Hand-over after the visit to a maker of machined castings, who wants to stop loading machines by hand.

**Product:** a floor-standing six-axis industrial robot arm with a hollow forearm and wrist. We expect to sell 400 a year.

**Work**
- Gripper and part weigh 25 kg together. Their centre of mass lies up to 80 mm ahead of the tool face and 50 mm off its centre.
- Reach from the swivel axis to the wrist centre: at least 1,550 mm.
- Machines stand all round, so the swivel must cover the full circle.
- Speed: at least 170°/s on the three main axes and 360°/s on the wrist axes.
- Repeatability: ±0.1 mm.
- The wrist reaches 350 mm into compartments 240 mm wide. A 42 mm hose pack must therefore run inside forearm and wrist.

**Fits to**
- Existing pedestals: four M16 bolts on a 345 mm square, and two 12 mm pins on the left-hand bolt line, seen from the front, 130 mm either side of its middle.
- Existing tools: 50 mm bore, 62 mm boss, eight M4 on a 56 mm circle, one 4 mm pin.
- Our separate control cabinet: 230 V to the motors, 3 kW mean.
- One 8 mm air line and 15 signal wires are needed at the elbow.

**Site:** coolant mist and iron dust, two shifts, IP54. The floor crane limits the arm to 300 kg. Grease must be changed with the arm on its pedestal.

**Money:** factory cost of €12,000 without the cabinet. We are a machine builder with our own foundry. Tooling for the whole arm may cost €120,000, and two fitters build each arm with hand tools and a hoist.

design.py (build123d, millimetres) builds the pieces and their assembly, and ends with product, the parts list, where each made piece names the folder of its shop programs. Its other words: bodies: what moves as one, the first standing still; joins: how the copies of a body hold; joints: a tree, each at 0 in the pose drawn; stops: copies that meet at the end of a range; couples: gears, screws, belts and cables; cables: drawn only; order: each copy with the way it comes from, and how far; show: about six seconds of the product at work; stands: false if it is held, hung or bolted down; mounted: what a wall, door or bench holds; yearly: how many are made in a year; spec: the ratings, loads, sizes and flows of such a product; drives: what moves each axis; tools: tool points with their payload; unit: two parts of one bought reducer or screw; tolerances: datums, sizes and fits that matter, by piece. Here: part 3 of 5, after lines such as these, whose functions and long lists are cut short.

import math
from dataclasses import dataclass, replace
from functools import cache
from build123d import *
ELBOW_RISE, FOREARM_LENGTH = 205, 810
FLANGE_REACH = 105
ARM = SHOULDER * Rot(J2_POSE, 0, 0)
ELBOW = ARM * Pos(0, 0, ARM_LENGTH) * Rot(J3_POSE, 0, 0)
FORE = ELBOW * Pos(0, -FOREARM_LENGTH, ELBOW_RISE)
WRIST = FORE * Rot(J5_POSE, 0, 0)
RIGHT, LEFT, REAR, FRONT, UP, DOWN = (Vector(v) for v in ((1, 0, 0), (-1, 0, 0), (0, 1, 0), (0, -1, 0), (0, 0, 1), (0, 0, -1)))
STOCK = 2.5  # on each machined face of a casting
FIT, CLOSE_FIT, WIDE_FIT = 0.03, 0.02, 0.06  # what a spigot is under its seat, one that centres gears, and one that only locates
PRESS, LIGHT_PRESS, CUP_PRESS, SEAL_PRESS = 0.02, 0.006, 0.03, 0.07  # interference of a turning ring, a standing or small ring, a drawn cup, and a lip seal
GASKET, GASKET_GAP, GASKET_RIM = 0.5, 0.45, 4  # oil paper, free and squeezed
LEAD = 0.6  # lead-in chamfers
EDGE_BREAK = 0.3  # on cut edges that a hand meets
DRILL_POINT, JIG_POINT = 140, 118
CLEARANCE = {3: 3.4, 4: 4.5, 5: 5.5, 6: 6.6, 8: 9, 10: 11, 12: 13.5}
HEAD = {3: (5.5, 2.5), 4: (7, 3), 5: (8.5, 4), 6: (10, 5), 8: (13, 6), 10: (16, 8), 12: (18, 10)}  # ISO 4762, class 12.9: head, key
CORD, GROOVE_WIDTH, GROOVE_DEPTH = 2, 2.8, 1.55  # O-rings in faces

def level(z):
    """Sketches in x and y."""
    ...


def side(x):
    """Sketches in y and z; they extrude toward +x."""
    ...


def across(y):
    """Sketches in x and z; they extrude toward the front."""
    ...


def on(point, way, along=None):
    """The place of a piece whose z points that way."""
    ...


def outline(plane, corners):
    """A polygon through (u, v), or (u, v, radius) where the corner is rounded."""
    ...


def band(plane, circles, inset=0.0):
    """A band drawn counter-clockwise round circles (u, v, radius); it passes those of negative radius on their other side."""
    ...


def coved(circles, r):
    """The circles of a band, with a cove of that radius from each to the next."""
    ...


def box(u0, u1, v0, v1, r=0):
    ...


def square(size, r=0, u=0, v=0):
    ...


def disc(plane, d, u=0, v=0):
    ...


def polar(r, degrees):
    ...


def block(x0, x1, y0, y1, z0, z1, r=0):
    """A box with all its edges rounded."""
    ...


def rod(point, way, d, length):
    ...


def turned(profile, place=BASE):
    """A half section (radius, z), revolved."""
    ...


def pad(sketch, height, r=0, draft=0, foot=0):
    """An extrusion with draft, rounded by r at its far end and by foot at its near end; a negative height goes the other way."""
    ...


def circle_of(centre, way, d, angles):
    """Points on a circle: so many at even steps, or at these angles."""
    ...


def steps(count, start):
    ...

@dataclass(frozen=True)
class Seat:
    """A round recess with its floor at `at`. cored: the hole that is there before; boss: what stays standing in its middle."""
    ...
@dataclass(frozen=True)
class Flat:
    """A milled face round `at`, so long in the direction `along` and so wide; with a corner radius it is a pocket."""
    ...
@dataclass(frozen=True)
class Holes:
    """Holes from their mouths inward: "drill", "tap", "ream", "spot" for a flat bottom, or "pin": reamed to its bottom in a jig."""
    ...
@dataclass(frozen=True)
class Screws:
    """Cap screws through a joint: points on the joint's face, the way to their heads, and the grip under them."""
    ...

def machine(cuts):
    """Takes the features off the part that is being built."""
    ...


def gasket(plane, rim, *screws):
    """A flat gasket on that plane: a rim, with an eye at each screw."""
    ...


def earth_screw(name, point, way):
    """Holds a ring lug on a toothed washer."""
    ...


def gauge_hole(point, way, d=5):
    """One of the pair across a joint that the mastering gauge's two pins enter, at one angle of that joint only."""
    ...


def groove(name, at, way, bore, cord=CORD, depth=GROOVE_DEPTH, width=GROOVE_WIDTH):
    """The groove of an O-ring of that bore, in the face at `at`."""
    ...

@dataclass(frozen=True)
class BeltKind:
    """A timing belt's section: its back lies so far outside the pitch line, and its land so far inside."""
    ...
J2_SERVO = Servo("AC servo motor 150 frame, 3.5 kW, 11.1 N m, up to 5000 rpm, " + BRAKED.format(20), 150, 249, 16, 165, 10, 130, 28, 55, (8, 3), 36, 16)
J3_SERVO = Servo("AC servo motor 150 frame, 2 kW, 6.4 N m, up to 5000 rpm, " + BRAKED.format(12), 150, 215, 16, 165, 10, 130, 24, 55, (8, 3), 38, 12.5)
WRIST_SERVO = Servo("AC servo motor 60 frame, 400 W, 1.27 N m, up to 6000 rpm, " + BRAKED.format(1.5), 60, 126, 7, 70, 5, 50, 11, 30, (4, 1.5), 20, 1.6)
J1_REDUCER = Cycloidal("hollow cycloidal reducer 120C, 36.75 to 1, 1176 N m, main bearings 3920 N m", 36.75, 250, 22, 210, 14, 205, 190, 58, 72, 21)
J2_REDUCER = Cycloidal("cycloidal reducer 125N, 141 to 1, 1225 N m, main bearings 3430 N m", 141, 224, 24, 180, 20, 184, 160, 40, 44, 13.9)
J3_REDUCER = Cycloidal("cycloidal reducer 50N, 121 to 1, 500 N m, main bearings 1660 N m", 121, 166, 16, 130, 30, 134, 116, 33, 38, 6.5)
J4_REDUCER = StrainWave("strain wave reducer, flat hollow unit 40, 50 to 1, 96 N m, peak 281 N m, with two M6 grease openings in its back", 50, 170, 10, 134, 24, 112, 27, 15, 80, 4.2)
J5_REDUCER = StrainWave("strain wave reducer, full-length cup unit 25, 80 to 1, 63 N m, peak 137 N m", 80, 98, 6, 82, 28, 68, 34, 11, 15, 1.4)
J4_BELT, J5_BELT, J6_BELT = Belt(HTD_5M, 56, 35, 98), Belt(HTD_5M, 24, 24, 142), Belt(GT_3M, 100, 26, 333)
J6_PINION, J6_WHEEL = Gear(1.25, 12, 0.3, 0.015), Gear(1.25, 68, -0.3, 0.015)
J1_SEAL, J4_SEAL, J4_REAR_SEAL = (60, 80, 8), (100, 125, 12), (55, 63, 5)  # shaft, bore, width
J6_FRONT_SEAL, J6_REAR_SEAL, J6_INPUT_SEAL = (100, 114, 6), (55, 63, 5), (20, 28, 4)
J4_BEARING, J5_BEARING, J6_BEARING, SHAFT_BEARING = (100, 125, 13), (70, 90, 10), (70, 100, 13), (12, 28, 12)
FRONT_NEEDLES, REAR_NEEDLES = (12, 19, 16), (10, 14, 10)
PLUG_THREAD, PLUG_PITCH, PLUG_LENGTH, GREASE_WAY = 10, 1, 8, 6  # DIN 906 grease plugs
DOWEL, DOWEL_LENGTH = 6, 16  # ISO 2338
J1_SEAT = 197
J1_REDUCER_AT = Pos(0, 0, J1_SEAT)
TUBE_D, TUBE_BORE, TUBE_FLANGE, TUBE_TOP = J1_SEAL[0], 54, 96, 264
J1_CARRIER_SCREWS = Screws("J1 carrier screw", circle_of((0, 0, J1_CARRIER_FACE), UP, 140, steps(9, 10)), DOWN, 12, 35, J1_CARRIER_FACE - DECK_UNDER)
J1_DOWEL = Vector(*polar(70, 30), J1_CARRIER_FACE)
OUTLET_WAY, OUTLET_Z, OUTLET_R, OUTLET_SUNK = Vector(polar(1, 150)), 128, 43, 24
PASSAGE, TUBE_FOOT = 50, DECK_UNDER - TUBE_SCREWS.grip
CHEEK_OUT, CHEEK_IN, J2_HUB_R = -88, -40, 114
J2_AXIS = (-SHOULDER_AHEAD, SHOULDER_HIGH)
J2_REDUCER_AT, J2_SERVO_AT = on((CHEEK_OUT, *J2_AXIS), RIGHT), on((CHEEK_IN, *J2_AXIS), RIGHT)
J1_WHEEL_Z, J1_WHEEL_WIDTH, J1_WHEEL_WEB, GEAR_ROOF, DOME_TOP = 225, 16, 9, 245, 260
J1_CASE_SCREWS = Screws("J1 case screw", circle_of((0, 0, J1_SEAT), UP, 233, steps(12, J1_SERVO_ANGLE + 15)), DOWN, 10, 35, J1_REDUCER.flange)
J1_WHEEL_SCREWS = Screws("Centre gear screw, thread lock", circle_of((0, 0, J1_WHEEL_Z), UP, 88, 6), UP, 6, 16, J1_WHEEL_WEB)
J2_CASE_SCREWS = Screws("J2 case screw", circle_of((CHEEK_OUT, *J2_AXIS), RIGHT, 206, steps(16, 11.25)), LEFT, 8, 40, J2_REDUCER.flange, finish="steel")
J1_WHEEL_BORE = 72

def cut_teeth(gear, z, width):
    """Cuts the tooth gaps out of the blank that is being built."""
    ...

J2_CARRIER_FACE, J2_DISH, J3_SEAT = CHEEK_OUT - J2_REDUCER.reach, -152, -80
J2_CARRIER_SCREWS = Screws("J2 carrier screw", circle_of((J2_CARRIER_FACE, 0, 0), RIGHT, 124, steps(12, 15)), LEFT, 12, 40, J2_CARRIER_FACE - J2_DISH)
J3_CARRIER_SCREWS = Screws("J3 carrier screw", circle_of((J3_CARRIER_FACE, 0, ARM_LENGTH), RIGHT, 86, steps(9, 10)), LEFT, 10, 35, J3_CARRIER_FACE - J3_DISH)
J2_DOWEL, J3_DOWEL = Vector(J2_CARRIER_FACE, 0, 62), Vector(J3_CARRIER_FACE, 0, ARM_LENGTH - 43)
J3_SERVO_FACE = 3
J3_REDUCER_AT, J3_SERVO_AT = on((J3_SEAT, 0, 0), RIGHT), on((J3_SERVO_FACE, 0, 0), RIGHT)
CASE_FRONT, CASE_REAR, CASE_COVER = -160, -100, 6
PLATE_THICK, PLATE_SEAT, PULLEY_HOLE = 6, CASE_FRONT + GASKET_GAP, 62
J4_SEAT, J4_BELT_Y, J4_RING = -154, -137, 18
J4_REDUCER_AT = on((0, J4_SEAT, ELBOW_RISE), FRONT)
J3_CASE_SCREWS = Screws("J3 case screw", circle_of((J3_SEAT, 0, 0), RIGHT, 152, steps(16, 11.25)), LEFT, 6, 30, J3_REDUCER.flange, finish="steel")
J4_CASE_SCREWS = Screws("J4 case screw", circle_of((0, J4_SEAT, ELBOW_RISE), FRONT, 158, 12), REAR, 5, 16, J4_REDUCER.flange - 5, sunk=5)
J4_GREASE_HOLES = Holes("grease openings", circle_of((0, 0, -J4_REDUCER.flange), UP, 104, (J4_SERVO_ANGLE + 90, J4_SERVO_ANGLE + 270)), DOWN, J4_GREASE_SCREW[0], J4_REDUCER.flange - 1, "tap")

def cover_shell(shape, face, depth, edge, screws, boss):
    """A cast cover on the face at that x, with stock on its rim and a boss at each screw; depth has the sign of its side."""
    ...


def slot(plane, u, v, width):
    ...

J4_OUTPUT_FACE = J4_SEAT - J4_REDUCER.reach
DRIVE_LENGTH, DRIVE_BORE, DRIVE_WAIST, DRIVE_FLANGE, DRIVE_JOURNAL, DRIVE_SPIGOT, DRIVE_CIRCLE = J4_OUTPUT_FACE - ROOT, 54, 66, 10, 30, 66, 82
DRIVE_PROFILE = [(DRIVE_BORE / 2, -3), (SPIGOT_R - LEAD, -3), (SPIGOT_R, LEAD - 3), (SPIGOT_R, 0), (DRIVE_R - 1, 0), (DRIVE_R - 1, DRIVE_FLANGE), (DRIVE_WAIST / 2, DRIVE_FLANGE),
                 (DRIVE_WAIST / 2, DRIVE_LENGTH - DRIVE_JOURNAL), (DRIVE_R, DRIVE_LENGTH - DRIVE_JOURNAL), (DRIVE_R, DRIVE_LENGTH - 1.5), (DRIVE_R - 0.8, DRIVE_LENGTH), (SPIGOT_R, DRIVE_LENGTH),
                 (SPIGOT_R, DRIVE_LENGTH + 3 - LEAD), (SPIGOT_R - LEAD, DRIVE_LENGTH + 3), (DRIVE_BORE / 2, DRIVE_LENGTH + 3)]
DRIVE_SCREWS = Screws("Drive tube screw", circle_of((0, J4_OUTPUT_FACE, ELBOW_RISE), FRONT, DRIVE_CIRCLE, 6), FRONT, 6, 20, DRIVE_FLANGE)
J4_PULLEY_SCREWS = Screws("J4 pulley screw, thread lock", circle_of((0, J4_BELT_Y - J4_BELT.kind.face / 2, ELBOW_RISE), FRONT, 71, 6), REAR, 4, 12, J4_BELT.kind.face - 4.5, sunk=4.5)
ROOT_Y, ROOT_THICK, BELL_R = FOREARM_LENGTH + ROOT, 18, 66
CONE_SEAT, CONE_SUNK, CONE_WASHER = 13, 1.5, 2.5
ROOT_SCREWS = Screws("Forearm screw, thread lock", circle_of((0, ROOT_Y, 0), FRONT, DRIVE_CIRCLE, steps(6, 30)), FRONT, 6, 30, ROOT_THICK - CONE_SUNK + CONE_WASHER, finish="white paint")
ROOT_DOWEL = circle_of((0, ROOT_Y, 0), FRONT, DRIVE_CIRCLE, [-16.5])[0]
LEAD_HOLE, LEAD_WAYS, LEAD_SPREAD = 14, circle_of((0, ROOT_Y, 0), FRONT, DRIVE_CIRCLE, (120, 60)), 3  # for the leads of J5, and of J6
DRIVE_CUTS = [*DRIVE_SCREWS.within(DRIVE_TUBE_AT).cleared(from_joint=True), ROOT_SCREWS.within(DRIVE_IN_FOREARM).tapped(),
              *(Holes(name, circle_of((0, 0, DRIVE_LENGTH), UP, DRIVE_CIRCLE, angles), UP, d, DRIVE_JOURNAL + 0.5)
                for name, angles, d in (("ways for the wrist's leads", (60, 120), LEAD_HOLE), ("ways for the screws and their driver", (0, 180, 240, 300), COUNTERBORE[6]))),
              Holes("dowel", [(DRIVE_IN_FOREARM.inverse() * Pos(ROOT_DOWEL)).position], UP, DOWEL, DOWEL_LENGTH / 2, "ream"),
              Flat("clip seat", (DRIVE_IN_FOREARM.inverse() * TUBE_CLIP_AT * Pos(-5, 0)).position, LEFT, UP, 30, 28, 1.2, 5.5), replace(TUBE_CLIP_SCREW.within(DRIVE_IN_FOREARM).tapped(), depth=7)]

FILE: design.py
# The liner is pressed into the drive tube and turns with it; it shuts the tool leads' way off from reducer and belt, and runs in a lip seal in the belt case's cover
LINER_AT, LINER_LENGTH, LINER_SPIGOT = on((0, J4_OUTPUT_FACE + 3, ELBOW_RISE), REAR), CASE_REAR + CASE_COVER - J4_OUTPUT_FACE, 16
LINER_PRESS = 0.08  # H7/u6
LINER_R, LINER_SEAT = J4_REAR_SEAL[0] / 2, (DRIVE_BORE + LINER_PRESS) / 2
LINER_PROFILE = [(PASSAGE / 2 + 1, -LINER_SPIGOT), (LINER_SEAT - 0.4, -LINER_SPIGOT), (LINER_SEAT, 1.5 - LINER_SPIGOT), (LINER_SEAT, 0), (LINER_R, 0), (LINER_R, LINER_LENGTH - 2),
                 (LINER_R - 0.8, LINER_LENGTH), (PASSAGE / 2 + 1, LINER_LENGTH), (PASSAGE / 2, LINER_LENGTH - 2), (PASSAGE / 2, 2 - LINER_SPIGOT)]
CONE_WASHER_R, CONE_WASHER_BORE = CONE_SEAT / 2 - 0.1, 3.2
CONE_WASHER_TIP = CONE_WASHER_BORE + 0.4
CONE_WASHER_PROFILE = [(r, (max(r, CONE_WASHER_TIP) - CONE_SEAT / 2) / math.tan(math.radians(JIG_POINT / 2))) for r in (CONE_WASHER_R, CONE_WASHER_TIP, CONE_WASHER_BORE)]
CONE_WASHER_PROFILE += [(CONE_WASHER_BORE, CONE_WASHER), (CONE_WASHER_R, CONE_WASHER)]


def make_drive_tube():
    with BuildPart() as tube:
        revolve(outline(Plane.XZ, DRIVE_PROFILE), Axis.Z)
        machine(DRIVE_CUTS)
    return tube.part


def make_j4_liner():
    with BuildPart() as liner:
        revolve(outline(Plane.XZ, LINER_PROFILE), Axis.Z)
    return liner.part


def make_cone_washer():
    with BuildPart() as washer:
        revolve(outline(Plane.XZ, CONE_WASHER_PROFILE), Axis.Z)
    return washer.part


# ================================================================ forearm
FORK_IN, FORK_OUT, TUNNEL_HALF, NEAR_COVER, FAR_COVER, NEAR_EDGE, FAR_EDGE = 66, 78, 50, 28, 25, 10, 8
ARCH = [(110, -182, -150), (330, -605, -600), (448, 8, 16), (452, 106, 16), (320, -275, 400)]
NEAR_SHAPE = [(0, 0, 56), *ARCH, (-4, 66, 20), (-42, 48, 14)]
FAR_SHAPE = [(3, 14, 72), (130, -180, -150), *ARCH[1:]]
KEEL = [(70, -36, 20), (395, -19, 120), (464, -36, 20), (464, 26, 20), (70, 26, 20)]  # under the far wall
HUMP_FRONT, HUMP_FLOOR, HUMP_WALL = 205, 27.5, 6

WRIST_SERVO_Z = 69
J5_SERVO_Y, J6_SERVO_Y = (math.sqrt(belt.centres**2 - WRIST_SERVO_Z**2) for belt in (J5_BELT, J6_BELT))
J5_PLATE_X, J6_PLATE_X, J5_BELT_X, J6_BELT_X = 70, -67, 94.5, -88.5
J5_SERVO_AT, J6_SERVO_AT = on((J5_PLATE_X, J5_SERVO_Y, WRIST_SERVO_Z), LEFT, UP), on((J6_PLATE_X, J6_SERVO_Y, WRIST_SERVO_Z), RIGHT, UP)
J5_BELT_AT, J6_BELT_AT = (on((x, 0, 0), RIGHT) * Rot(0, 0, math.degrees(math.atan2(WRIST_SERVO_Z, y))) for x, y in ((J5_BELT_X, J5_SERVO_Y), (J6_BELT_X, J6_SERVO_Y)))
J5_REDUCER_AT = on((FORK_OUT, 0, 0), LEFT)
J5_CASE_SCREWS = Screws("J5 case screw", circle_of((FORK_OUT, 0, 0), RIGHT, 90, steps(12, 15)), RIGHT, 4, 12, J5_REDUCER.flange)
WRIST_PLATE, PLATE_SLOTS = (104, 62), (42, 18)
J5_SERVO_SCREWS, J6_SERVO_SCREWS = WRIST_SERVO.screws("J5 motor screw", J5_SERVO_AT, 12), WRIST_SERVO.screws("J6 motor screw", J6_SERVO_AT, 12)
J5_PLATE_SCREWS, J6_PLATE_SCREWS = (Screws(name, [(x, y + i * PLATE_SLOTS[0], WRIST_SERVO_Z + j * PLATE_SLOTS[1]) for i in (-1, 1) for j in (-1, 1)], way, 5, 16, PLATE_THICK)
                                    for name, x, y, way in (("J5 plate screw", J5_PLATE_X, J5_SERVO_Y, RIGHT), ("J6 plate screw", J6_PLATE_X, J6_SERVO_Y, LEFT)))
RIM = [(169, -20), (260, -7), (372, -4), (462, 16), (464, 56), (463, 115), (364, 122), (255, 118), (166, 106), (82, 95)]
NEAR_SCREWS = Screws("Near cover screw", [(FORK_OUT, *p) for p in [*RIM, (-7, 84), (-33, 68), (-54, 46), (-55, 21), (-55, -4), (88, -32)]], RIGHT, 4, 20, 12, sunk=NEAR_COVER - 11, finish="white paint")
FAR_SCREWS = Screws("Far cover screw", [(-FORK_OUT, *p) for p in [*RIM, (-46, 64), (-57, -22), (54, -45.5)]], LEFT, 4, 20, 12, sunk=FAR_COVER - 11, finish="white paint")
RIM_THREAD = 8.7  # the depth of the cover screws' threads: their holes stay blind in the cheeks, whose inner faces are left as cast
ACCESS, ACCESS_Z = 16, DRIVE_CIRCLE / 2 + 1  # the way to the top screw of the root
FOREARM_CUTS = [
    Flat("near cover face", (FORK_OUT, 202, 34), RIGHT, REAR, 548, 190),
    Flat("J5 plate seat", (J5_PLATE_X, J5_SERVO_Y, WRIST_SERVO_Z), RIGHT, REAR, WRIST_PLATE[0] + 6, WRIST_PLATE[1] + 2, FORK_OUT - J5_PLATE_X, 7),
    Seat("J5 reducer seat", (FORK_IN - 1, 0, 0), RIGHT, J5_REDUCER.body, FORK_OUT - FORK_IN + 1, cored=74, fit=True),
    Flat("far cover face", (-FORK_OUT, 202, 34), LEFT, REAR, 548, 190),
    Flat("J6 plate seat", (J6_PLATE_X, J6_SERVO_Y, WRIST_SERVO_Z), LEFT, REAR, WRIST_PLATE[0] + 6, WRIST_PLATE[1] + 2, FORK_OUT + J6_PLATE_X, 7),
    Seat("support bearing seat", (-FORK_OUT + J5_BEARING[2] + 0.5, 0, 0), LEFT, J5_BEARING[1] - LIGHT_PRESS, J5_BEARING[2] + 0.5, cored=82, fit=True),
    Flat("root face", (0, ROOT_Y, 0), REAR, RIGHT, 140, 140),
    Seat("root seat", (0, ROOT_Y - 4, 0), REAR, DRIVE_SPIGOT, 4, cored=PASSAGE, fit=True),
    *ROOT_SCREWS.cleared(from_joint=True),
    Flat("dowel's slot", ROOT_DOWEL + FRONT * (DOWEL_LENGTH / 2 + 1), REAR, Vector(ROOT_DOWEL.X, 0, ROOT_DOWEL.Z).normalized(), DOWEL + 2, DOWEL + FIT, DOWEL_LENGTH / 2 + 1, DOWEL / 2),
    Holes("ways for the wrist's leads", LEAD_WAYS, REAR, LEAD_HOLE - 2, ROOT_THICK + 2),
    *(replace(s.tapped(), depth=RIM_THREAD) for s in (NEAR_SCREWS, FAR_SCREWS)),
    *(s.tapped() for s in (J5_CASE_SCREWS, J5_PLATE_SCREWS, J6_PLATE_SCREWS)),
]
FOREARM_JIG = [Holes("washer seats", ROOT_SCREWS.shifted(ROOT_THICK), FRONT, CONE_SEAT, CONE_SUNK, point=JIG_POINT),
               gauge_hole((0, ROOT_Y - 11, 122), UP), gauge_hole(((FORK_IN + FORK_OUT) / 2, -56, 36), FRONT)]


def motor_window(y, x0, x1):
    return pad(outline(side(x0), box(y - 33, y + 33, WRIST_SERVO_Z - 32, WRIST_SERVO_Z + 41, 3)), x1 - x0)


def fork_side(shape, way, screws, plate_x, servo_y, keel=()):
    """One wall of the forearm: a tray under its cover, and a solid cheek at the wrist."""
    plan = [(FORK_IN, -80), (FORK_OUT + 5, -80), (FORK_OUT + 5, 480), (TUNNEL_HALF, 480), (TUNNEL_HALF, 200, 120), (FORK_IN, 130, 120)]
    with BuildPart() as wall:
        add(pad(band(side(way * (FORK_OUT + STOCK)), shape), -way * (FORK_OUT + STOCK - TUNNEL_HALF)))
        if keel:
            add(pad(outline(side(way * (FORK_OUT + STOCK)), keel), -way * (FORK_OUT + STOCK - TUNNEL_HALF - 1), 18, foot=3))
        add([rod((way * FORK_IN, *p[1:]), RIGHT * way, 11, FORK_OUT + STOCK - FORK_IN) for p in screws.points])
        extrude(outline(level(-100), [(way * x, *rest) for x, *rest in plan]), 260, mode=Mode.INTERSECT)
        tray = pad(band(side(way * (FORK_OUT + 5)), shape, 11), -way * (FORK_OUT + 5 - TUNNEL_HALF - 7), 2.5) & block(-100, 100, 195, 480, -60, 140)
        seat = block(*sorted((way * 40, plate_x + way * STOCK)), servo_y - 52, servo_y + 52, 34, 104)
        add(tray - seat, mode=Mode.SUBTRACT)
        add(motor_window(servo_y, -100, 100), mode=Mode.SUBTRACT)
    return wall.part


@cache
def forearm_casting():
    root = on((0, ROOT_Y, 0), FRONT)
    notch = [(-82, 60), (82, 60), (TUNNEL_HALF, HUMP_FRONT, 38), (-TUNNEL_HALF, HUMP_FRONT, 38)]
    with BuildPart() as hump:
        extrude(band(side(-TUNNEL_HALF - 6.5), FAR_SHAPE), 2 * TUNNEL_HALF + 13)
        add(block(-60, 60, 150, 480, HUMP_FLOOR, 140), mode=Mode.INTERSECT)
        extrude(outline(level(0), notch), 140, mode=Mode.SUBTRACT)
    with BuildPart() as bell:
        add(turned([(TUNNEL_HALF + 1, ROOT_THICK), (TUNNEL_HALF + 1, 85), (FORK_OUT - 3, 85), (BELL_R, ROOT_THICK + 8, 60), (BELL_R, -STOCK, 3), (PASSAGE / 2 + 1, -STOCK), (PASSAGE / 2 + 1, ROOT_THICK)], root))
        extrude(outline(side(-90), [(380, 3), (425, -8, 70), (ROOT_Y - ROOT_THICK, -50), (ROOT_Y - ROOT_THICK + 4, -70), (480, -70), (480, 70), (ROOT_Y - 14, 70), (ROOT_Y - 14, 3)]), 180, mode=Mode.INTERSECT)
    with BuildPart() as forearm:
        add([fork_side(NEAR_SHAPE, 1, NEAR_SCREWS, J5_PLATE_X, J5_SERVO_Y), fork_side(FAR_SHAPE, -1, FAR_SCREWS, J6_PLATE_X, J6_SERVO_Y, KEEL), hump.part])
        add([bell.part, rod((0, ROOT_Y - ROOT_THICK, 0), REAR, 2 * TUNNEL_HALF + 6, 8) - rod((0, 440, 0), REAR, PASSAGE + 2, 40)])
        add(pad(disc(level(-8), 16, 64, 212), -11, 1.5))  # round boss under the near wall
        # rooms
        roof = [(HUMP_FRONT + HUMP_WALL, HUMP_FLOOR + HUMP_WALL, 3), (ROOT_Y - ROOT_THICK, HUMP_FLOOR + HUMP_WALL, 1), (ROOT_Y - ROOT_THICK, 115, 4), (330, 118.5), (262, 114), (HUMP_FRONT + HUMP_WALL, 106, 4)]
        extrude(outline(side(-TUNNEL_HALF + 1), roof), 2 * TUNNEL_HALF - 2, mode=Mode.SUBTRACT)
        add([motor_window(J5_SERVO_Y, -72, 60), motor_window(J6_SERVO_Y, -60, 72)], mode=Mode.SUBTRACT)  # each motor's cap reaches into the other wall
        add([rod((60, 0, 0), RIGHT, J5_REDUCER.body - 2 * STOCK, 30), rod((-60, 0, 0), LEFT, J5_BEARING[1] - 2 * STOCK, 30), rod((0, HUMP_FRONT - 5, ACCESS_Z), REAR, ACCESS, 20)], mode=Mode.SUBTRACT)
    return forearm.part


def make_forearm():
    with BuildPart() as forearm:
        add(forearm_casting())
        machine(FOREARM_CUTS + FOREARM_JIG)
    return forearm.part


NEAR_COVER_CUTS = [Flat("joint face", (FORK_OUT, 202, 34), LEFT, REAR, 548, 190), Seat("room for the J5 reducer", (FORK_OUT + 11, 0, 0), LEFT, J5_REDUCER.d + 2, 11, cored=80), *NEAR_SCREWS.cleared(from_joint=True)]
FAR_COVER_CUTS = [Flat("joint face", (-FORK_OUT, 202, 34), RIGHT, REAR, 548, 190), *FAR_SCREWS.cleared(from_joint=True)]


@cache
def near_cover_casting():
    return cover_shell(NEAR_SHAPE, FORK_OUT, NEAR_COVER, NEAR_EDGE, NEAR_SCREWS, 11)


@cache
def far_cover_casting():
    return cover_shell(FAR_SHAPE, -FORK_OUT, -FAR_COVER, FAR_EDGE, FAR_SCREWS, 11)


def make_near_cover():
    with BuildPart() as cover:
        add(near_cover_casting())
        machine(NEAR_COVER_CUTS)
    return cover.part


def make_far_cover():
    with BuildPart() as cover:
        add(far_cover_casting())
        machine(FAR_COVER_CUTS)
    return cover.part


NEAR_JOINT, FAR_JOINT = side(FORK_OUT + (GASKET_GAP - GASKET) / 2), side(-FORK_OUT - (GASKET_GAP + GASKET) / 2)


def make_near_cover_gasket():
    return gasket(NEAR_JOINT, band(NEAR_JOINT, NEAR_SHAPE) - band(NEAR_JOINT, NEAR_SHAPE, GASKET_RIM), NEAR_SCREWS)


def make_far_cover_gasket():
    return gasket(FAR_JOINT, band(FAR_JOINT, FAR_SHAPE) - band(FAR_JOINT, FAR_SHAPE, GASKET_RIM), FAR_SCREWS)


WRIST_PLATE_CUTS = [Holes("motor screws", WRIST_SERVO.corners, UP, WRIST_SERVO.screw, PLATE_THICK + 2, "tap")]


def make_wrist_motor_plate():
    face = level(-PLATE_THICK)
    with BuildPart() as plate:
        extrude(outline(face, box(-WRIST_PLATE[0] / 2, WRIST_PLATE[0] / 2, -WRIST_PLATE[1] / 2, WRIST_PLATE[1] / 2, 7)), PLATE_THICK)
        slots = [slot(face, i * PLATE_SLOTS[0], j * PLATE_SLOTS[1], CLEARANCE[5]) for i in (-1, 1) for j in (-1, 1)]
        extrude([disc(face, WRIST_SERVO.pilot + 0.3), *slots], PLATE_THICK, mode=Mode.SUBTRACT)
        machine(WRIST_PLATE_CUTS)
    return plate.part


# ================================================================ wrist
NOSE_R, NOSE_FRONT, NOSE_REAR, NOSE_SCREW, NOSE_LUG = 64, -90, -48, 55, 7.5
NOSE_BULGE, NOSE_COVE = 110, 40  # radius of each side, and of the coves beside each lug
NOSE = coved([c for a in steps(4, 0) for c in ((*polar(NOSE_R + 4 * (a % 180 > 0) - NOSE_BULGE, a), NOSE_BULGE), (*polar(NOSE_SCREW * math.sqrt(2), a + 45), NOSE_LUG))], NOSE_COVE)
RING_THICK, RING_PILOT, RING_PILOT_LENGTH = 9, 118, 3
NOSE_FACE, RING_FACE = NOSE_FRONT + GASKET_GAP, NOSE_FRONT - RING_THICK
EAR_OUT, NEAR_EAR_IN, FAR_EAR_IN, EAR_HALF, POT_END = 64, 52, -25, 56, 29
J5_OUTPUT_FACE = FORK_OUT - J5_REDUCER.reach
OFFSET = -(J6_PINION.r + J6_WHEEL.r)  # x of the offset shaft
J6_BEARING_Y, J6_SHIM = NOSE_FRONT + RING_PILOT_LENGTH + J6_BEARING[2], (92, 99.8, 0.5)  # the shim is peeled until the nose ring clamps the bearing by 0.05
GEAR_FLOOR, HEAD_FLOOR, BEVEL_FLOOR, REAR_NEEDLES_Y = -53, -49.5, -22, 14
TRUNNION_FACE = 4 - EAR_OUT
EAR_SCREWS = Screws("Wrist screw, thread lock", circle_of((J5_OUTPUT_FACE, 0, 0), RIGHT, 40, 8), RIGHT, 6, 20, J5_REDUCER.floor)  # through the reducer's cup
J5_RING = ((J5_OUTPUT_FACE, 0, 0), RIGHT, 50)  # round those screws and the cup's bore
TRUNNION_SCREWS = Screws("Trunnion screw", circle_of((TRUNNION_FACE, 0, 0), RIGHT, 59, (40, 90, 137, 223, 270, 320)), LEFT, 4, 25, 14, sunk=5.2)
NOSE_SCREWS = Screws("Nose screw", [(i * NOSE_SCREW, NOSE_FACE, j * NOSE_SCREW) for i in (-1, 1) for j in (-1, 1)], FRONT, 5, 20, RING_THICK + GASKET_GAP - 1, sunk=1, finish="white paint")
GREASE_INLET, GREASE_OUTLET = Vector(-48, -10, -54), Vector(-44, -68, NOSE_R)  # in at the bevel pair, through a bypass, and out at the ring gear
REAR_SEAT = J6_REAR_SEAL[2] + 0.5  # the depth of the rear seal's seat
WRIST_CUTS = [
    Flat("nose face", (0, NOSE_FACE, 0), FRONT, RIGHT, 134, 150),
    Seat("pilot seat", (0, NOSE_FRONT + RING_PILOT_LENGTH + 0.5, 0), FRONT, RING_PILOT, RING_PILOT_LENGTH + 0.5 - GASKET_GAP, cored=90, fit=True),
    Seat("bearing seat", (0, J6_BEARING_Y + J6_SHIM[2], 0), FRONT, J6_BEARING[1], J6_BEARING[2], cored=80, fit=True),
    Seat("gear room", (0, GEAR_FLOOR, 0), FRONT, 90, GEAR_FLOOR - J6_BEARING_Y - J6_SHIM[2], cored=48),
    Seat("room for the screw heads", (0, HEAD_FLOOR, 0), FRONT, 73, HEAD_FLOOR - GEAR_FLOOR, cored=48),
    Seat("seal seat", (0, HEAD_FLOOR + REAR_SEAT, 0), FRONT, J6_REAR_SEAL[1], REAR_SEAT, cored=48, fit=True),
    Seat("hub room", (0, HEAD_FLOOR + 9.5, 0), FRONT, J6_REAR_SEAL[0] + 2, 9.5 - REAR_SEAT, cored=48),
    Seat("pinion room", (OFFSET, GEAR_FLOOR, 0), FRONT, FRONT_NEEDLES[1] + 2, GEAR_FLOOR - NOSE_FACE),
    Seat("front needle seat", (OFFSET, GEAR_FLOOR + FRONT_NEEDLES[2], 0), FRONT, FRONT_NEEDLES[1] - PRESS, FRONT_NEEDLES[2], fit=True, lead=0.3),
    Holes("shaft's way", [(OFFSET, GEAR_FLOOR, 0)], FRONT, REAR_NEEDLES[1] + 1, BEVEL_FLOOR - GEAR_FLOOR + 1),
    Holes("rear needle seat", [(OFFSET, BEVEL_FLOOR, 0)], FRONT, REAR_NEEDLES[1] - CUP_PRESS, REAR_NEEDLES_Y + REAR_NEEDLES[2] - BEVEL_FLOOR, "ream"),  # 14 R6, for a drawn cup in light metal
    Holes("grease bypass", [(-37, GEAR_FLOOR, 17)], FRONT, GREASE_WAY, 40),
    NOSE_SCREWS.tapped(),
    Flat("far ear face", (-EAR_OUT, 0, 0), LEFT, REAR, 190, 150),
    Seat("trunnion seat", (TRUNNION_FACE, 0, 0), LEFT, J5_BEARING[0] + PRESS + FIT, EAR_OUT + TRUNNION_FACE, fit=True),
    Flat("room for the bevel wheel's hub", (OFFSET + 21, (BEVEL_FLOOR + REAR_NEEDLES_Y - 1) / 2, 0), LEFT, REAR, REAR_NEEDLES_Y - 1 - BEVEL_FLOOR, 30, OFFSET + 21 - TRUNNION_FACE, 5.1),
    Flat("room for its teeth", (OFFSET + 21, -7, 0), LEFT, REAR, 16, 43, OFFSET + 21 - TRUNNION_FACE, 5.1),
    TRUNNION_SCREWS.tapped(),
    Flat("near ear face", (EAR_OUT, 0, 0), RIGHT, REAR, 190, 150),
    Seat("room for the J5 reducer", (J5_OUTPUT_FACE + 5, 0, 0), RIGHT, J5_REDUCER.body + 3, EAR_OUT - J5_OUTPUT_FACE - 5, cored=56),
    Seat("output seat", (J5_OUTPUT_FACE, 0, 0), RIGHT, J5_REDUCER.output, 5, fit=True),
    groove("O-ring groove", *J5_RING),
    EAR_SCREWS.tapped(),
    *(cut for p, way, deep in ((GREASE_INLET, DOWN, 34), (GREASE_OUTLET, UP, 56))
      for cut in (Holes("plug face", [p + way * 5], way, 14, 5, "spot"), Holes("grease way", [p], way, GREASE_WAY, deep), Holes("grease plug", [p], way, PLUG_THREAD, 10, "tap", PLUG_PITCH))),
]
WRIST_JIG = [gauge_hole(((NEAR_EAR_IN + EAR_OUT) / 2, -36, EAR_HALF), UP)]


@cache
def wrist_casting():
    far_ear, j5, j6 = [(22, 0, 58), (-52, 40, 14), (-52, -40, 14)], on((0, 0, 0), RIGHT), on((0, 0, 0), FRONT)
    with BuildPart() as wrist:
        add(pad(band(across(NOSE_FRONT - STOCK), NOSE, -0.8), NOSE_FRONT - STOCK - NOSE_REAR, 5))
        add(pad(outline(side(-30), [(NOSE_FRONT - 1, 50), (NOSE_FRONT - 1, 72, 2), (-68, 74, 4), (-41, 68, 4), (-41, 50)]), 48, 1.5, foot=1.5))  # pad for the axis label
        add(pad(disc(level(50), 17, GREASE_OUTLET.X, GREASE_OUTLET.Y), GREASE_OUTLET.Z + STOCK - 50, 1))
        add(pad(band(side(-EAR_OUT - 2), far_ear), EAR_OUT + 2 + FAR_EAR_IN, 11))
        add(pad(outline(side(EAR_OUT + 2), [(-56, -EAR_HALF), (62, -EAR_HALF, 30), (62, EAR_HALF, 6), (-56, EAR_HALF)]), NEAR_EAR_IN - EAR_OUT - 2, 2))
        # the pot round the J5 reducer, the boss of the rear seal, and their rooms
        add([turned([(0, POT_END), (26, POT_END, 4), (47.5, 45, 4), (47.5, NEAR_EAR_IN + 2), (0, NEAR_EAR_IN + 2)], j5), turned([(0, 41), (36.5, 41, 2), (39, 50), (0, 50)], j6)])
        add(block(33, NEAR_EAR_IN + 3, NOSE_REAR - 4, -20, -36, 36, 2))
        add(turned([(0, J5_OUTPUT_FACE + STOCK), (30, J5_OUTPUT_FACE + STOCK), (31, J5_OUTPUT_FACE + 8), (39, J5_OUTPUT_FACE + 8), (40, 70), (0, 70)], j5), mode=Mode.SUBTRACT)
        add(turned([(0, 40), (26, 40), (26, STOCK - GEAR_FLOOR), (42, STOCK - GEAR_FLOOR), (42.5, 76), (47, 76.5), (47.5, 100), (0, 100)], j6), mode=Mode.SUBTRACT)
    return wrist.part


def make_wrist_body():
    with BuildPart() as wrist:
        add(wrist_casting())
        machine(WRIST_CUTS + WRIST_JIG)
    return wrist.part


RING_CUTS = [Seat("bore", (0, NOSE_FRONT + RING_PILOT_LENGTH + 0.5, 0), FRONT, J6_BEARING[1] - 8, RING_THICK + RING_PILOT_LENGTH + 0.5, cored=88),
             Seat("seal seat", (0, RING_FACE + J6_FRONT_SEAL[2] + 0.5, 0), FRONT, J6_FRONT_SEAL[1], J6_FRONT_SEAL[2] + 0.5, cored=88, fit=True), *NOSE_SCREWS.cleared()]
RING_BACK = Seat("joint face", (0, NOSE_FRONT, 0), REAR, 176, RING_PILOT_LENGTH, boss=RING_PILOT - WIDE_FIT)
RING_JIG = [gauge_hole((0, NOSE_FRONT - RING_THICK / 2, -NOSE_R - 4), DOWN, 4)]  # its mate is the flange's pin hole


def make_nose_ring():
    with BuildPart() as ring:
        extrude(band(across(NOSE_FRONT + RING_PILOT_LENGTH), NOSE), RING_THICK + RING_PILOT_LENGTH)
        machine([*RING_CUTS, RING_BACK, *RING_JIG])
    return ring.part


NOSE_JOINT = across(NOSE_FRONT + (GASKET_GAP + GASKET) / 2)


def make_nose_gasket():
    return gasket(NOSE_JOINT, band(NOSE_JOINT, NOSE) - disc(NOSE_JOINT, RING_PILOT + 0.4), NOSE_SCREWS)


FLANGE_AT = on((0, -FLANGE_REACH, 0), FRONT)
FLANGE_D, FLANGE_BOSS, FLANGE_CIRCLE, FLANGE_LENGTH = J6_FRONT_SEAL[0], 62, 56, 25
HUB_R, SHOULDER_R, BEARING_FACE = J6_BEARING[0] / 2, 39, J6_BEARING[2] - FLANGE_REACH - J6_BEARING_Y
FLANGE_PROFILE = [(PASSAGE / 2, -FLANGE_LENGTH), (HUB_R - LEAD, -FLANGE_LENGTH), (HUB_R, LEAD - FLANGE_LENGTH), (HUB_R, BEARING_FACE), (SHOULDER_R, BEARING_FACE), (SHOULDER_R, -12), (FLANGE_D / 2 - 0.6, -12),
                  (FLANGE_D / 2, -11.4), (FLANGE_D / 2, -4 - EDGE_BREAK), (FLANGE_D / 2 - EDGE_BREAK, -4), (FLANGE_BOSS / 2, -4), (FLANGE_BOSS / 2, -EDGE_BREAK), (FLANGE_BOSS / 2 - EDGE_BREAK, 0),
                  (PASSAGE / 2 + EDGE_BREAK, 0), (PASSAGE / 2, -EDGE_BREAK)]
RING_GEAR_AT = on((0, FLANGE_LENGTH - FLANGE_REACH + 0.2, 0), REAR) * Rot(0, 0, 180 / J6_WHEEL.teeth)  # 0.2 short of the flange, so that both clamp the bearing
GEAR_SHOULDER = J6_BEARING[2] - BEARING_FACE - FLANGE_LENGTH - 0.2
GEAR_TEETH, GEAR_WIDTH, GEAR_LENGTH, TRACK_R = GEAR_SHOULDER + 1.5, 18, 35, J6_REAR_SEAL[0] / 2
RING_GEAR_PROFILE = [(PASSAGE / 2, 0), (HUB_R - LEAD, 0), (HUB_R, LEAD), (HUB_R, GEAR_SHOULDER), (SHOULDER_R, GEAR_SHOULDER), (SHOULDER_R, GEAR_TEETH), (J6_WHEEL.tip, GEAR_TEETH),
                     (J6_WHEEL.tip, GEAR_TEETH + GEAR_WIDTH), (TRACK_R, GEAR_TEETH + GEAR_WIDTH), (TRACK_R, GEAR_LENGTH - LEAD), (TRACK_R - LEAD, GEAR_LENGTH), (PASSAGE / 2, GEAR_LENGTH)]
# Drawn to 6 kN each, these screws hold 210 N m by friction
RING_GEAR_SCREWS = Screws("Ring gear screw, thread lock", circle_of((0, FLANGE_LENGTH - FLANGE_REACH, 0), FRONT, 63, 8), REAR, 4, 35, GEAR_TEETH + GEAR_WIDTH + 0.2)
RING_GEAR_CUTS = RING_GEAR_SCREWS.within(RING_GEAR_AT).cleared()
# A thin O-ring across the gap, inside those screws, shuts the tool leads' way off from the gear room
FLANGE_CORD, FLANGE_GROOVE_WIDTH, FLANGE_GROOVE_DEPTH = 1.5, 2.1, 1
FLANGE_RING = ((0, 0, -FLANGE_LENGTH), DOWN, 53, FLANGE_CORD, FLANGE_GROOVE_DEPTH)
FLANGE_CUTS = [Holes("tool screws", circle_of((0, 0, 0), UP, FLANGE_CIRCLE, steps(8, 22.5)), UP, 4, 8, "tap"), Holes("tool pin", circle_of((0, 0, 0), UP, FLANGE_CIRCLE, [90]), UP, 4, 6, "ream"),
               RING_GEAR_SCREWS.within(FLANGE_AT).tapped(), groove("O-ring groove", *FLANGE_RING, FLANGE_GROOVE_WIDTH)]


def make_tool_flange():
    with BuildPart() as flange:
        revolve(outline(Plane.XZ, FLANGE_PROFILE), Axis.Z)
        machine(FLANGE_CUTS)
    return flange.part


def make_ring_gear():
    with BuildPart() as gear:
        revolve(outline(Plane.XZ, RING_GEAR_PROFILE), Axis.Z)
        cut_teeth(J6_WHEEL, GEAR_TEETH, GEAR_WIDTH)
        machine(RING_GEAR_CUTS)
    return gear.part


# The offset shaft, which runs in a needle bearing on each side of its bevel wheel, and the trunnion
WASHER = (12.1, 19.5, 1)
OFFSET_AT = on((OFFSET, GEAR_FLOOR - WASHER[2], 0), REAR)
OFFSET_WIDTH, OFFSET_JOURNAL, OFFSET_STEP = GEAR_WIDTH + 0.5, BEVEL_FLOOR - GEAR_FLOOR + 2 * WASHER[2] + 0.1, 47
OFFSET_LENGTH, JOURNAL_R, TAIL_R = REAR_NEEDLES_Y + REAR_NEEDLES[2] - GEAR_FLOOR + WASHER[2], FRONT_NEEDLES[0] / 2, REAR_NEEDLES[0] / 2
SPRING_PIN_D = 3  # nominal diameter: that of the drilled hole
SPRING_PIN_L = 20  # length
SPRING_PIN_WALL = 0.6  # wall thickness
SPRING_PIN_CHAMFER = 0.6  # length of the tapered ends
SPRING_PIN_SLOT = 0.36  # slot width, fitted
J6_SEAT, CROSS_PIN_Y = 11, -16.5  # the bevel wheel is pressed against a shoulder, where it grips with 36 N m against a peak of 16, and pinned
WHEEL_SEAT_R = (J6_SEAT + PRESS) / 2
OFFSET_PROFILE = [(0, -OFFSET_WIDTH), (J6_PINION.tip, -OFFSET_WIDTH), (J6_PINION.tip, 0), (JOURNAL_R, 0), (JOURNAL_R, OFFSET_JOURNAL), (WHEEL_SEAT_R, OFFSET_JOURNAL), (WHEEL_SEAT_R, OFFSET_STEP),
                  (TAIL_R, OFFSET_STEP + 2), (TAIL_R, OFFSET_LENGTH - LEAD), (TAIL_R - LEAD, OFFSET_LENGTH), (0, OFFSET_LENGTH)]
OFFSET_CUTS = [Holes("cross pin", [(-JOURNAL_R, 0, CROSS_PIN_Y - OFFSET_AT.position.Y)], LEFT, SPRING_PIN_D, 2 * JOURNAL_R + 0.5)]
TRUNNION_AT = on((TRUNNION_FACE, 0, 0), LEFT)
TRUNNION_LENGTH, TRUNNION_R, TRUNNION_SEAT = FORK_OUT + TRUNNION_FACE, (J5_BEARING[0] + PRESS) / 2, (SHAFT_BEARING[1] - LIGHT_PRESS) / 2
TRUNNION_ROOM, TRUNNION_RELIEF, TRUNNION_COLLAR = 22.5, 11, TRUNNION_LENGTH + 1.2  # the bevel wheel reaches into its room; its collar keeps the support bearing in
TRUNNION_LIP, TRUNNION_NOSE = TRUNNION_RELIEF + SHAFT_BEARING[2], 17  # the lip takes the bevel pinion's thrust; the nose holds the input's lip seal
TRUNNION_SEAL, TRUNNION_END, INPUT_SEAL_R = TRUNNION_LIP + 1.5, TRUNNION_LIP + 2 + J6_INPUT_SEAL[2], J6_INPUT_SEAL[1] / 2
TRUNNION_PROFILE = [(TRUNNION_ROOM, 0), (TRUNNION_R - LEAD, 0), (TRUNNION_R, LEAD), (TRUNNION_R, TRUNNION_LENGTH), (TRUNNION_R + 2, TRUNNION_LENGTH), (TRUNNION_R + 2, TRUNNION_COLLAR),
                    (TRUNNION_NOSE, TRUNNION_COLLAR), (TRUNNION_NOSE, TRUNNION_END), (INPUT_SEAL_R + 0.4, TRUNNION_END), (INPUT_SEAL_R, TRUNNION_END - 0.4), (INPUT_SEAL_R, TRUNNION_SEAL),
                    (11.5, TRUNNION_SEAL), (11.5, TRUNNION_LIP), (TRUNNION_SEAT, TRUNNION_LIP), (TRUNNION_SEAT, TRUNNION_RELIEF + 0.4), (TRUNNION_SEAT + 0.4, TRUNNION_RELIEF),
                    (TRUNNION_ROOM, TRUNNION_RELIEF)]
TRUNNION_CUTS = TRUNNION_SCREWS.within(TRUNNION_AT).cleared()


def make_offset_shaft():
    with BuildPart() as shaft:
        revolve(outline(Plane.XZ, OFFSET_PROFILE), Axis.Z)
        cut_teeth(J6_PINION, -OFFSET_WIDTH, OFFSET_WIDTH)
        machine(OFFSET_CUTS)
    return shaft.part


def make_trunnion():
    with BuildPart() as trunnion:
        revolve(outline(Plane.XZ, TRUNNION_PROFILE), Axis.Z)
        machine(TRUNNION_CUTS)
    return trunnion.part


# ================================================================ bought parts
def ring(profile, cuts=()):
    """A round part from its half section."""
    with BuildPart() as part:
        revolve(outline(Plane.XZ, profile), Axis.Z)
        machine(cuts)
    return part.part


def sleeve(bore, d, z0, z1):
    return ring(box(bore / 2, d / 2, z0, z1))


def hexagon(z, flats):
    return outline(level(z), [polar(flats / math.sqrt(3), a) for a in steps(6, 0)])


@cache
def make_cap_screw(size, length):
    head, key = HEAD[size]
    with BuildPart() as screw:
        revolve(outline(Plane.XZ, [(0, -length), (0.42 * size, -length), (size / 2, 0.08 * size - length), (size / 2, 0), (head / 2, 0), (head / 2, 0.9 * size), (head / 2 - 0.1 * size, size), (0, size)]), Axis.Z)
        extrude(hexagon(size, key), -0.55 * size, mode=Mode.SUBTRACT)
    return screw.part


@cache
def make_set_screw(size, length):
    with BuildPart() as screw:
        revolve(outline(Plane.XZ, [(0, -length), (0.38 * size, -length), (size / 2, 0.12 * size - length), (size / 2, 0), (0, 0)]), Axis.Z)
        extrude(hexagon(0, size / 2), -0.39 * length, mode=Mode.SUBTRACT)
    return screw.part


def make_button_screw():
    """ISO 7380, M5."""
    size, length = END_SCREW.size, END_SCREW.length
    with BuildPart() as screw:
        revolve(outline(Plane.XZ, [(0, -length), (0.38 * size, -length), (size / 2, LEAD - length), (size / 2, 0), (4.75, 0), (4.75, 0.4), (3.7, 1.9, 4), (1.9, 2.75), (0, 2.75)]), Axis.Z)
        extrude(hexagon(2.75, 3), -1.9, mode=Mode.SUBTRACT)
    return screw.part


def make_spring_pin_pin():
    with BuildPart() as pin:
        with Locations((0, 0, -SPRING_PIN_L / 2)):
            Cylinder(SPRING_PIN_D / 2, SPRING_PIN_L)
            chamfer(pin.edges().filter_by(GeomType.CIRCLE), SPRING_PIN_CHAMFER, 0.5 * SPRING_PIN_WALL)
            Cylinder(SPRING_PIN_D / 2 - SPRING_PIN_WALL, SPRING_PIN_L, mode=Mode.SUBTRACT)
        with Locations((0, -SPRING_PIN_D / 2, -SPRING_PIN_L / 2)):
            Box(SPRING_PIN_SLOT, SPRING_PIN_D, SPRING_PIN_L, mode=Mode.SUBTRACT)
    return pin.part


@cache
def make_grease_plug():
    with BuildPart() as plug:
        revolve(outline(Plane.XZ, [(0, -PLUG_LENGTH), (PLUG_THREAD / 2 - LEAD, -PLUG_LENGTH), (PLUG_THREAD / 2, LEAD - PLUG_LENGTH), (PLUG_THREAD / 2, 0), (0, 0)]), Axis.Z)
        extrude(hexagon(0, 5), -4, mode=Mode.SUBTRACT)
    return plug.part


@cache
def make_dowel():
    r = DOWEL / 2
    return ring([(0, 0), (r - LEAD, 0), (r, LEAD), (r, DOWEL_LENGTH - LEAD), (r - LEAD, DOWEL_LENGTH), (0, DOWEL_LENGTH)])


@cache
def make_o_ring(bore, cord=CORD):
    with BuildPart() as seal:
        Torus((bore + cord) / 2, cord / 2)
    return seal.part


def o_ring_at(face, way, bore, cord=CORD, depth=GROOVE_DEPTH):
    return on(Vector(face) - way * (depth - cord / 2), way)


def make_lip_seal(shaft, bore, width):
    """Its open side stands on z = 0."""
    s, b = shaft / 2, (bore + SEAL_PRESS) / 2
    t = b - s
    return ring([(b, 0), (b, width), (s + 0.25 * t, width), (s, 0.4 * width), (s + 0.3 * t, 0.1 * width), (s + 0.5 * t, 0.7 * width), (b - 0.25 * t, 0.7 * width), (b - 0.25 * t, 0)])


@cache
def make_bearing_ring(size, outer):
    bore, d, width = size
    p, h, c, edge = (bore + d) / 4, (d - bore) / 9, width / 2, 0.04 * width
    if outer:
        return ring([(p + 0.25, 0), (d / 2 - edge, 0), (d / 2, edge), (d / 2, width - edge), (d / 2 - edge, width), (p + 0.25, width), (p + 0.25, c + h - 0.2), (p + h + 0.05, c), (p + 0.25, c - h + 0.2)])
    return ring([(bore / 2, edge), (bore / 2 + edge, 0), (p - 0.25, 0), (p - 0.25, c - h), (p, c - h), (p + h, c), (p, c + h), (p - 0.25, c + h), (p - 0.25, width), (bore / 2 + edge, width), (bore / 2, width - edge)])


def key_slot(shaft, key, z0, z1, play=0.0):
    """A parallel key toward +x, DIN 6885, or with play its keyway."""
    return block(0, shaft / 2 + key[1] + 10 * play, -key[0] / 2 + 0.01 - play / 3, key[0] / 2 - 0.01 + play / 3, z0, z1)

# ---------------------------------------------------------------- servo motors
J2_EARTH = earth_screw("J2 motor", (126, J2_AXIS[0] + 0.488 * J2_SERVO.frame, J2_AXIS[1] - 30), REAR)


def servo_stack(s):
    """The radius of the motor's inside, and where its stator begins and ends and its brake ends."""
    end = s.length - s.cap - 0.08 * s.frame
    return 0.43 * s.frame, s.flange + 0.06 * s.frame, end - 0.3 * s.frame, end


@cache
def make_servo_housing(s):
    room, front, _, rear = servo_stack(s)
    half, end, corner = s.frame / 2 - 0.012 * s.frame, s.length - s.cap, s.circle / math.sqrt(8) - HEAD[s.screw][0] / 2 - 2.5
    quarter = [(half, corner, 0.02 * s.frame), (corner, corner, HEAD[s.screw][0] / 2), (corner, half, 0.02 * s.frame)]
    section = [((Rot(0, 0, a) * Pos(u, v)).position.X, (Rot(0, 0, a) * Pos(u, v)).position.Y, r) for a in steps(4, 0) for u, v, r in quarter]
    with BuildPart() as housing:
        extrude(outline(level(0), square(s.frame, 0.1 * s.frame)), s.flange)
        add(rod((0, 0, 0), DOWN, s.pilot - (CLOSE_FIT if s.frame > 100 else FIT), 0.035 * s.frame))
        extrude(outline(level(s.flange), section), end - s.flange)
        if s.frame < 100:
            add(pad(outline(level(end), square(2 * half - 1, 0.42 * s.frame)), s.cap, 2))
        else:
            add(turned([(0, end), (half - 1, end), (half - 2, end + 0.36 * s.cap, 6), (0.38 * s.frame, end + 0.42 * s.cap, 3), (0.36 * s.frame, s.length, 6), (0, s.length)]))
        for middle, width, length in s.sockets:
            add(block(0.3 * s.frame, middle.X + width / 2, -length / 2, length / 2, middle.Z - width / 2, middle.Z + width / 2, width / 5))
        add(turned([(0, -10), (s.shaft / 2 + 0.05, -10), (s.shaft / 2 + 0.05, front - 3), (room, front - 3), (room, rear), (s.shaft / 2 + 0.05, rear), (s.shaft / 2 + 0.05, end),
                    (0.3 * s.frame, end), (0.3 * s.frame, s.length - 3), (0, s.length - 3)]), mode=Mode.SUBTRACT)
        add([rod(p, UP, CLEARANCE[s.screw], s.flange) for p in s.corners], mode=Mode.SUBTRACT)
        if s == J2_SERVO:
            machine([J2_EARTH.within(J2_SERVO_AT).tapped()])
    return housing.part


@cache
def make_servo_stator(s):
    room, front, rear, _ = servo_stack(s)
    gap, turn = 0.27 * s.frame + 0.5, 0.08 * s.frame
    return ring([(gap, front + turn), (gap + 1, front), (room - 2, front), (room, front + turn), (room, rear - turn), (room - 2, rear), (gap + 1, rear), (gap, rear - turn)])


@cache
def make_servo_rotor(s):
    _, front, rear, _ = servo_stack(s)
    r, magnets, turn, top = s.shaft / 2 - 0.005, 0.27 * s.frame, 0.08 * s.frame, s.length - 0.4 * s.cap
    with BuildPart() as rotor:
        revolve(outline(Plane.XZ, [(0, -s.shaft_length), (r - LEAD, -s.shaft_length), (r, LEAD - s.shaft_length), (r, front - 2.9), (r + 2, front - 2.9), (r + 2, front + turn), (magnets, front + turn),
                                   (magnets, rear - turn), (r, rear - turn), (r, top), (0, top)]), Axis.Z)
        add(key_slot(s.shaft, s.key, 2 - s.shaft_length, -0.3 * s.shaft_length))
        if s in AXIAL_SCREWS:
            machine([AXIAL_SCREWS[s].tapped()])
    return rotor.part


@cache
def make_servo_brake(s):
    room, _, front, rear = servo_stack(s)
    return sleeve(s.shaft + 1, 2 * room - 0.1 * s.frame, front + 0.05 * s.frame, rear)


@cache
def make_servo_encoder(s):
    return sleeve(s.shaft + 0.5, 0.5 * s.frame, s.length - s.cap, s.length - 0.3 * s.cap)


# ---------------------------------------------------------------- reducers
INPUT_GEARS = {J2_SERVO: (J2_REDUCER, CHEEK_IN - CHEEK_OUT), J3_SERVO: (J3_REDUCER, J3_SERVO_FACE - J3_SEAT)}  # and how far the motor's face is from the reducer's seat
AXIAL_SCREWS = {s: Screws(name, [(0, 0, -s.shaft_length)], DOWN, 8, length, INPUT_GEARS[s][1] - s.shaft_length + INPUT_GEARS[s][0].reach - 10)
                for s, name, length in ((J2_SERVO, "J2 input gear screw, thread lock", 40), (J3_SERVO, "J3 input gear screw, thread lock", 65))}
CYCLOIDAL_FIXINGS = {J1_REDUCER: (J1_REDUCER_AT, J1_CASE_SCREWS, J1_CARRIER_SCREWS.within(J1_REDUCER_AT), J1_DOWEL),
                     J2_REDUCER: (J2_REDUCER_AT, J2_CASE_SCREWS, J2_CARRIER_SCREWS.within(ARM.inverse() * J2_REDUCER_AT), (ARM * Pos(J2_DOWEL)).position),
                     J3_REDUCER: (J3_REDUCER_AT, J3_CASE_SCREWS, J3_CARRIER_SCREWS.within(ARM.inverse() * ELBOW * J3_REDUCER_AT), (ELBOW.inverse() * ARM * Pos(J3_DOWEL)).position)}
RACE = 5  # half the diagonal of a row of rollers


def race(r, z, size=RACE):
    return [(r - size, z), (r, z - size), (r + size, z), (r, z + size)]


def main_bearings(g):
    return g.carrier / 2 + 0.25, (14 - g.reach, g.pilot_length - 9)


def make_cycloidal_case(g):
    place, screws, *_ = CYCLOIDAL_FIXINGS[g]
    r, rows = main_bearings(g)
    pilot = g.pilot / 2 - CLOSE_FIT / 2
    with BuildPart() as case:
        revolve(outline(Plane.XZ, [(r, 4.5 - g.reach), (g.body / 2, 4.5 - g.reach), (g.body / 2, -g.flange), (g.d / 2, -g.flange), (g.d / 2, 0), (pilot, 0), (pilot, g.pilot_length - LEAD),
                                   (pilot - LEAD, g.pilot_length), (r, g.pilot_length)]), Axis.Z)
        add([turned(race(r, z)) for z in rows], mode=Mode.SUBTRACT)
        machine(screws.within(place).cleared())
    return case.part


def make_cycloidal_carrier(g):
    place, _, screws, dowel = CYCLOIDAL_FIXINGS[g]
    r, rows = main_bearings(g)
    out, pin = g.carrier / 2 - WIDE_FIT / 2, (place.inverse() * Pos(dowel)).position
    with BuildPart() as carrier:
        revolve(outline(Plane.XZ, [(g.bore / 2, -g.reach), (out - LEAD, -g.reach), (out, LEAD - g.reach), (out, g.pilot_length - 1), (g.bore / 2, g.pilot_length - 1)]), Axis.Z)
        add([turned(race(r, z, RACE + 0.05)) for z in rows], mode=Mode.SUBTRACT)
        if g == J1_REDUCER:
            add(rod((0, 0, -42.05), UP, g.bore + 5.1, 6.1), mode=Mode.SUBTRACT)  # the input sleeve's bearing
            add(rod(OUTLET_WAY * OUTLET_R + DOWN * g.reach, UP, GREASE_WAY, g.reach + g.pilot_length), mode=Mode.SUBTRACT)
        machine([screws.tapped()])
        extrude(slot(Plane(pin, x_dir=(pin.X, pin.Y, 0), z_dir=UP), 0, 0, DOWEL + FIT), DOWEL_LENGTH / 2 + 1, mode=Mode.SUBTRACT)  # radial: the dowel clocks, the spigot centres
    return carrier.part


def make_main_bearing(g):
    return ring(race(main_bearings(g)[0], 0))


def make_input_gear(s):
    """In the motor's coordinates."""
    (g, face), screw = INPUT_GEARS[s], AXIAL_SCREWS[s]
    r, tip, floor = g.bore / 2 - 1, -s.shaft_length - screw.grip, -s.shaft_length
    with BuildPart() as gear:
        revolve(outline(Plane.XZ, [(s.shaft / 2 + LEAD, -10), (s.shaft / 2, -10 - LEAD), (s.shaft / 2, floor), (CLEARANCE[8] / 2, floor), (CLEARANCE[8] / 2, tip), (r - 6, tip), (r - 6, tip + 12),
                                   (r, tip + 16), (r, -10)]), Axis.Z)
        add(key_slot(s.shaft, s.key, floor, -10, FIT), mode=Mode.SUBTRACT)
    return gear.part


def make_j1_sleeve():
    top, inner, outer, pilot = J1_WHEEL_Z - J1_SEAT, TUBE_D / 2 + 2, J1_REDUCER.bore / 2 - 0.5, J1_WHEEL_BORE / 2 - FIT / 2
    return ring([(inner, -42), (outer + 3, -42), (outer + 3, -36), (outer, -36), (outer, top - 12), (50, top - 12), (50, top), (pilot, top), (pilot, top + 6 - LEAD), (pilot - LEAD, top + 6), (inner, top + 6)],
                [J1_WHEEL_SCREWS.within(J1_REDUCER_AT).tapped()])


WAVE_FIXINGS = {J4_REDUCER: (J4_CASE_SCREWS.within(J4_REDUCER_AT), DRIVE_SCREWS.within(J4_REDUCER_AT), DRIVE_SPIGOT),
                J5_REDUCER: (J5_CASE_SCREWS.within(J5_REDUCER_AT), EAR_SCREWS.within(WRIST.inverse() * FORE * J5_REDUCER_AT), 20)}  # and the output's bore
J4_PULLEY_BORE, CAM_END = 60, 11


def wave_bearing(g):
    return g.output / 2 + 0.25, g.body_length - g.body / 20 - 1, g.body / 28


def make_wave_housing(g):
    """J5's is open at its back until the input cover goes on."""
    r, body = wave_bearing(g)[0], g.body / 2 - FIT / 2
    back = [(r, -g.flange / 2), (g.d / 2, -g.flange / 2)] if g == J5_REDUCER else [(r, -2), (g.shaft / 2 + 0.05, -2), (g.shaft / 2 + 0.05, -g.flange), (g.d / 2, -g.flange)]
    with BuildPart() as housing:
        revolve(outline(Plane.XZ, [*back, (g.d / 2, 0), (body, 0), (body, g.body_length - LEAD), (body - LEAD, g.body_length), (r, g.body_length)]), Axis.Z)
        add(turned(race(*wave_bearing(g))), mode=Mode.SUBTRACT)
        machine(WAVE_FIXINGS[g][0].cleared())
        if g == J4_REDUCER:
            machine([J4_GREASE_HOLES])
    return housing.part


def make_j5_input_cover():
    g = J5_REDUCER
    bore, pilot = g.shaft / 2 + 0.05, wave_bearing(g)[0] - FIT / 2
    return ring([(bore, -g.flange), (g.d / 2, -g.flange), (g.d / 2, -g.flange / 2), (pilot, -g.flange / 2), (pilot, -2), (bore, -2)], WAVE_FIXINGS[g][0].cleared())


def make_wave_output(g):
    (_, screws, bore), (r, z, size), out, floor = WAVE_FIXINGS[g], wave_bearing(g), g.output / 2 - FIT / 2, g.reach - g.floor
    step = [(out - 2, CAM_END + 1), (out - 7, CAM_END + 1), (out - 7, floor)] if floor > CAM_END + 1 else [(out - 2, floor)]
    with BuildPart() as output:
        revolve(outline(Plane.XZ, [(out - 2, -1), *step, (bore / 2, floor), (bore / 2, g.reach), (out - LEAD, g.reach), (out, g.reach - LEAD), (out, -1)]), Axis.Z)
        add(turned(race(r, z, size + 0.05)), mode=Mode.SUBTRACT)
        machine(screws.cleared() if g == J5_REDUCER else [screws.tapped()])
    return output.part


def make_wave_bearing(g):
    return ring(race(*wave_bearing(g)))


def make_j4_wave_generator():
    g, hub, inner, pilot = J4_REDUCER, J4_SEAT - J4_BELT_Y + J4_BELT.kind.face / 2, LINER_R + 1, J4_PULLEY_BORE / 2 - FIT / 2
    r, cam, tube = g.shaft / 2, g.output / 2 - 2.5, DRIVE_SPIGOT / 2 - 1
    return ring([(inner, hub - 4), (pilot, hub - 4), (pilot, hub), (r, hub), (r, -1.5), (cam, -1.5), (cam, CAM_END), (tube, CAM_END), (tube, g.reach - 6), (inner, g.reach - 6)],
                [J4_PULLEY_SCREWS.within(J4_REDUCER_AT).tapped()])


def make_j5_wave_generator():
    """Its pulley stops on a shoulder."""
    g, face = J5_REDUCER, J5_BELT.kind.face
    r, seat, cam, end = g.shaft / 2 - 0.005, J5_PULLEY.bore / 2 - 0.005, g.output / 2 - 2.5, FORK_OUT - J5_BELT_X - face / 2
    with BuildPart() as shaft:
        revolve(outline(Plane.XZ, [(0, end), (seat - LEAD, end), (seat, end + LEAD), (seat, end + face), (r, end + face), (r, -1.9), (cam, -1.9), (cam, CAM_END), (0, CAM_END)]), Axis.Z)
        add(key_slot(J5_PULLEY.bore, J5_PULLEY.key, end + 1, end + face))
    return shaft.part


# ---------------------------------------------------------------- belts, pulleys and the bevel pair
@dataclass(frozen=True)
class Pulley:
    """A pulley with a groove and its set screw toward +x, and its keyway toward -x; its hub stands out toward +z, or -z if negative."""
    kind: BeltKind
    teeth: int
    bore: float
    key: tuple = ()
    hub: float = 0
    hub_length: float = 0
    flanges: tuple = (-1, 1)  # a driven pulley has none on its outer side, where the belt slides on

    @property
    def screw_z(self):
        return math.copysign(self.kind.face + abs(self.hub_length), self.hub_length) / 2 if self.hub else 0

    @property
    def screw_at(self):
        return on((self.bore / 2 + PULLEY_SCREW[1], 0, self.screw_z), RIGHT)

    @property
    def outside(self):
        return self.hub / 2 or self.kind.radius(self.teeth)
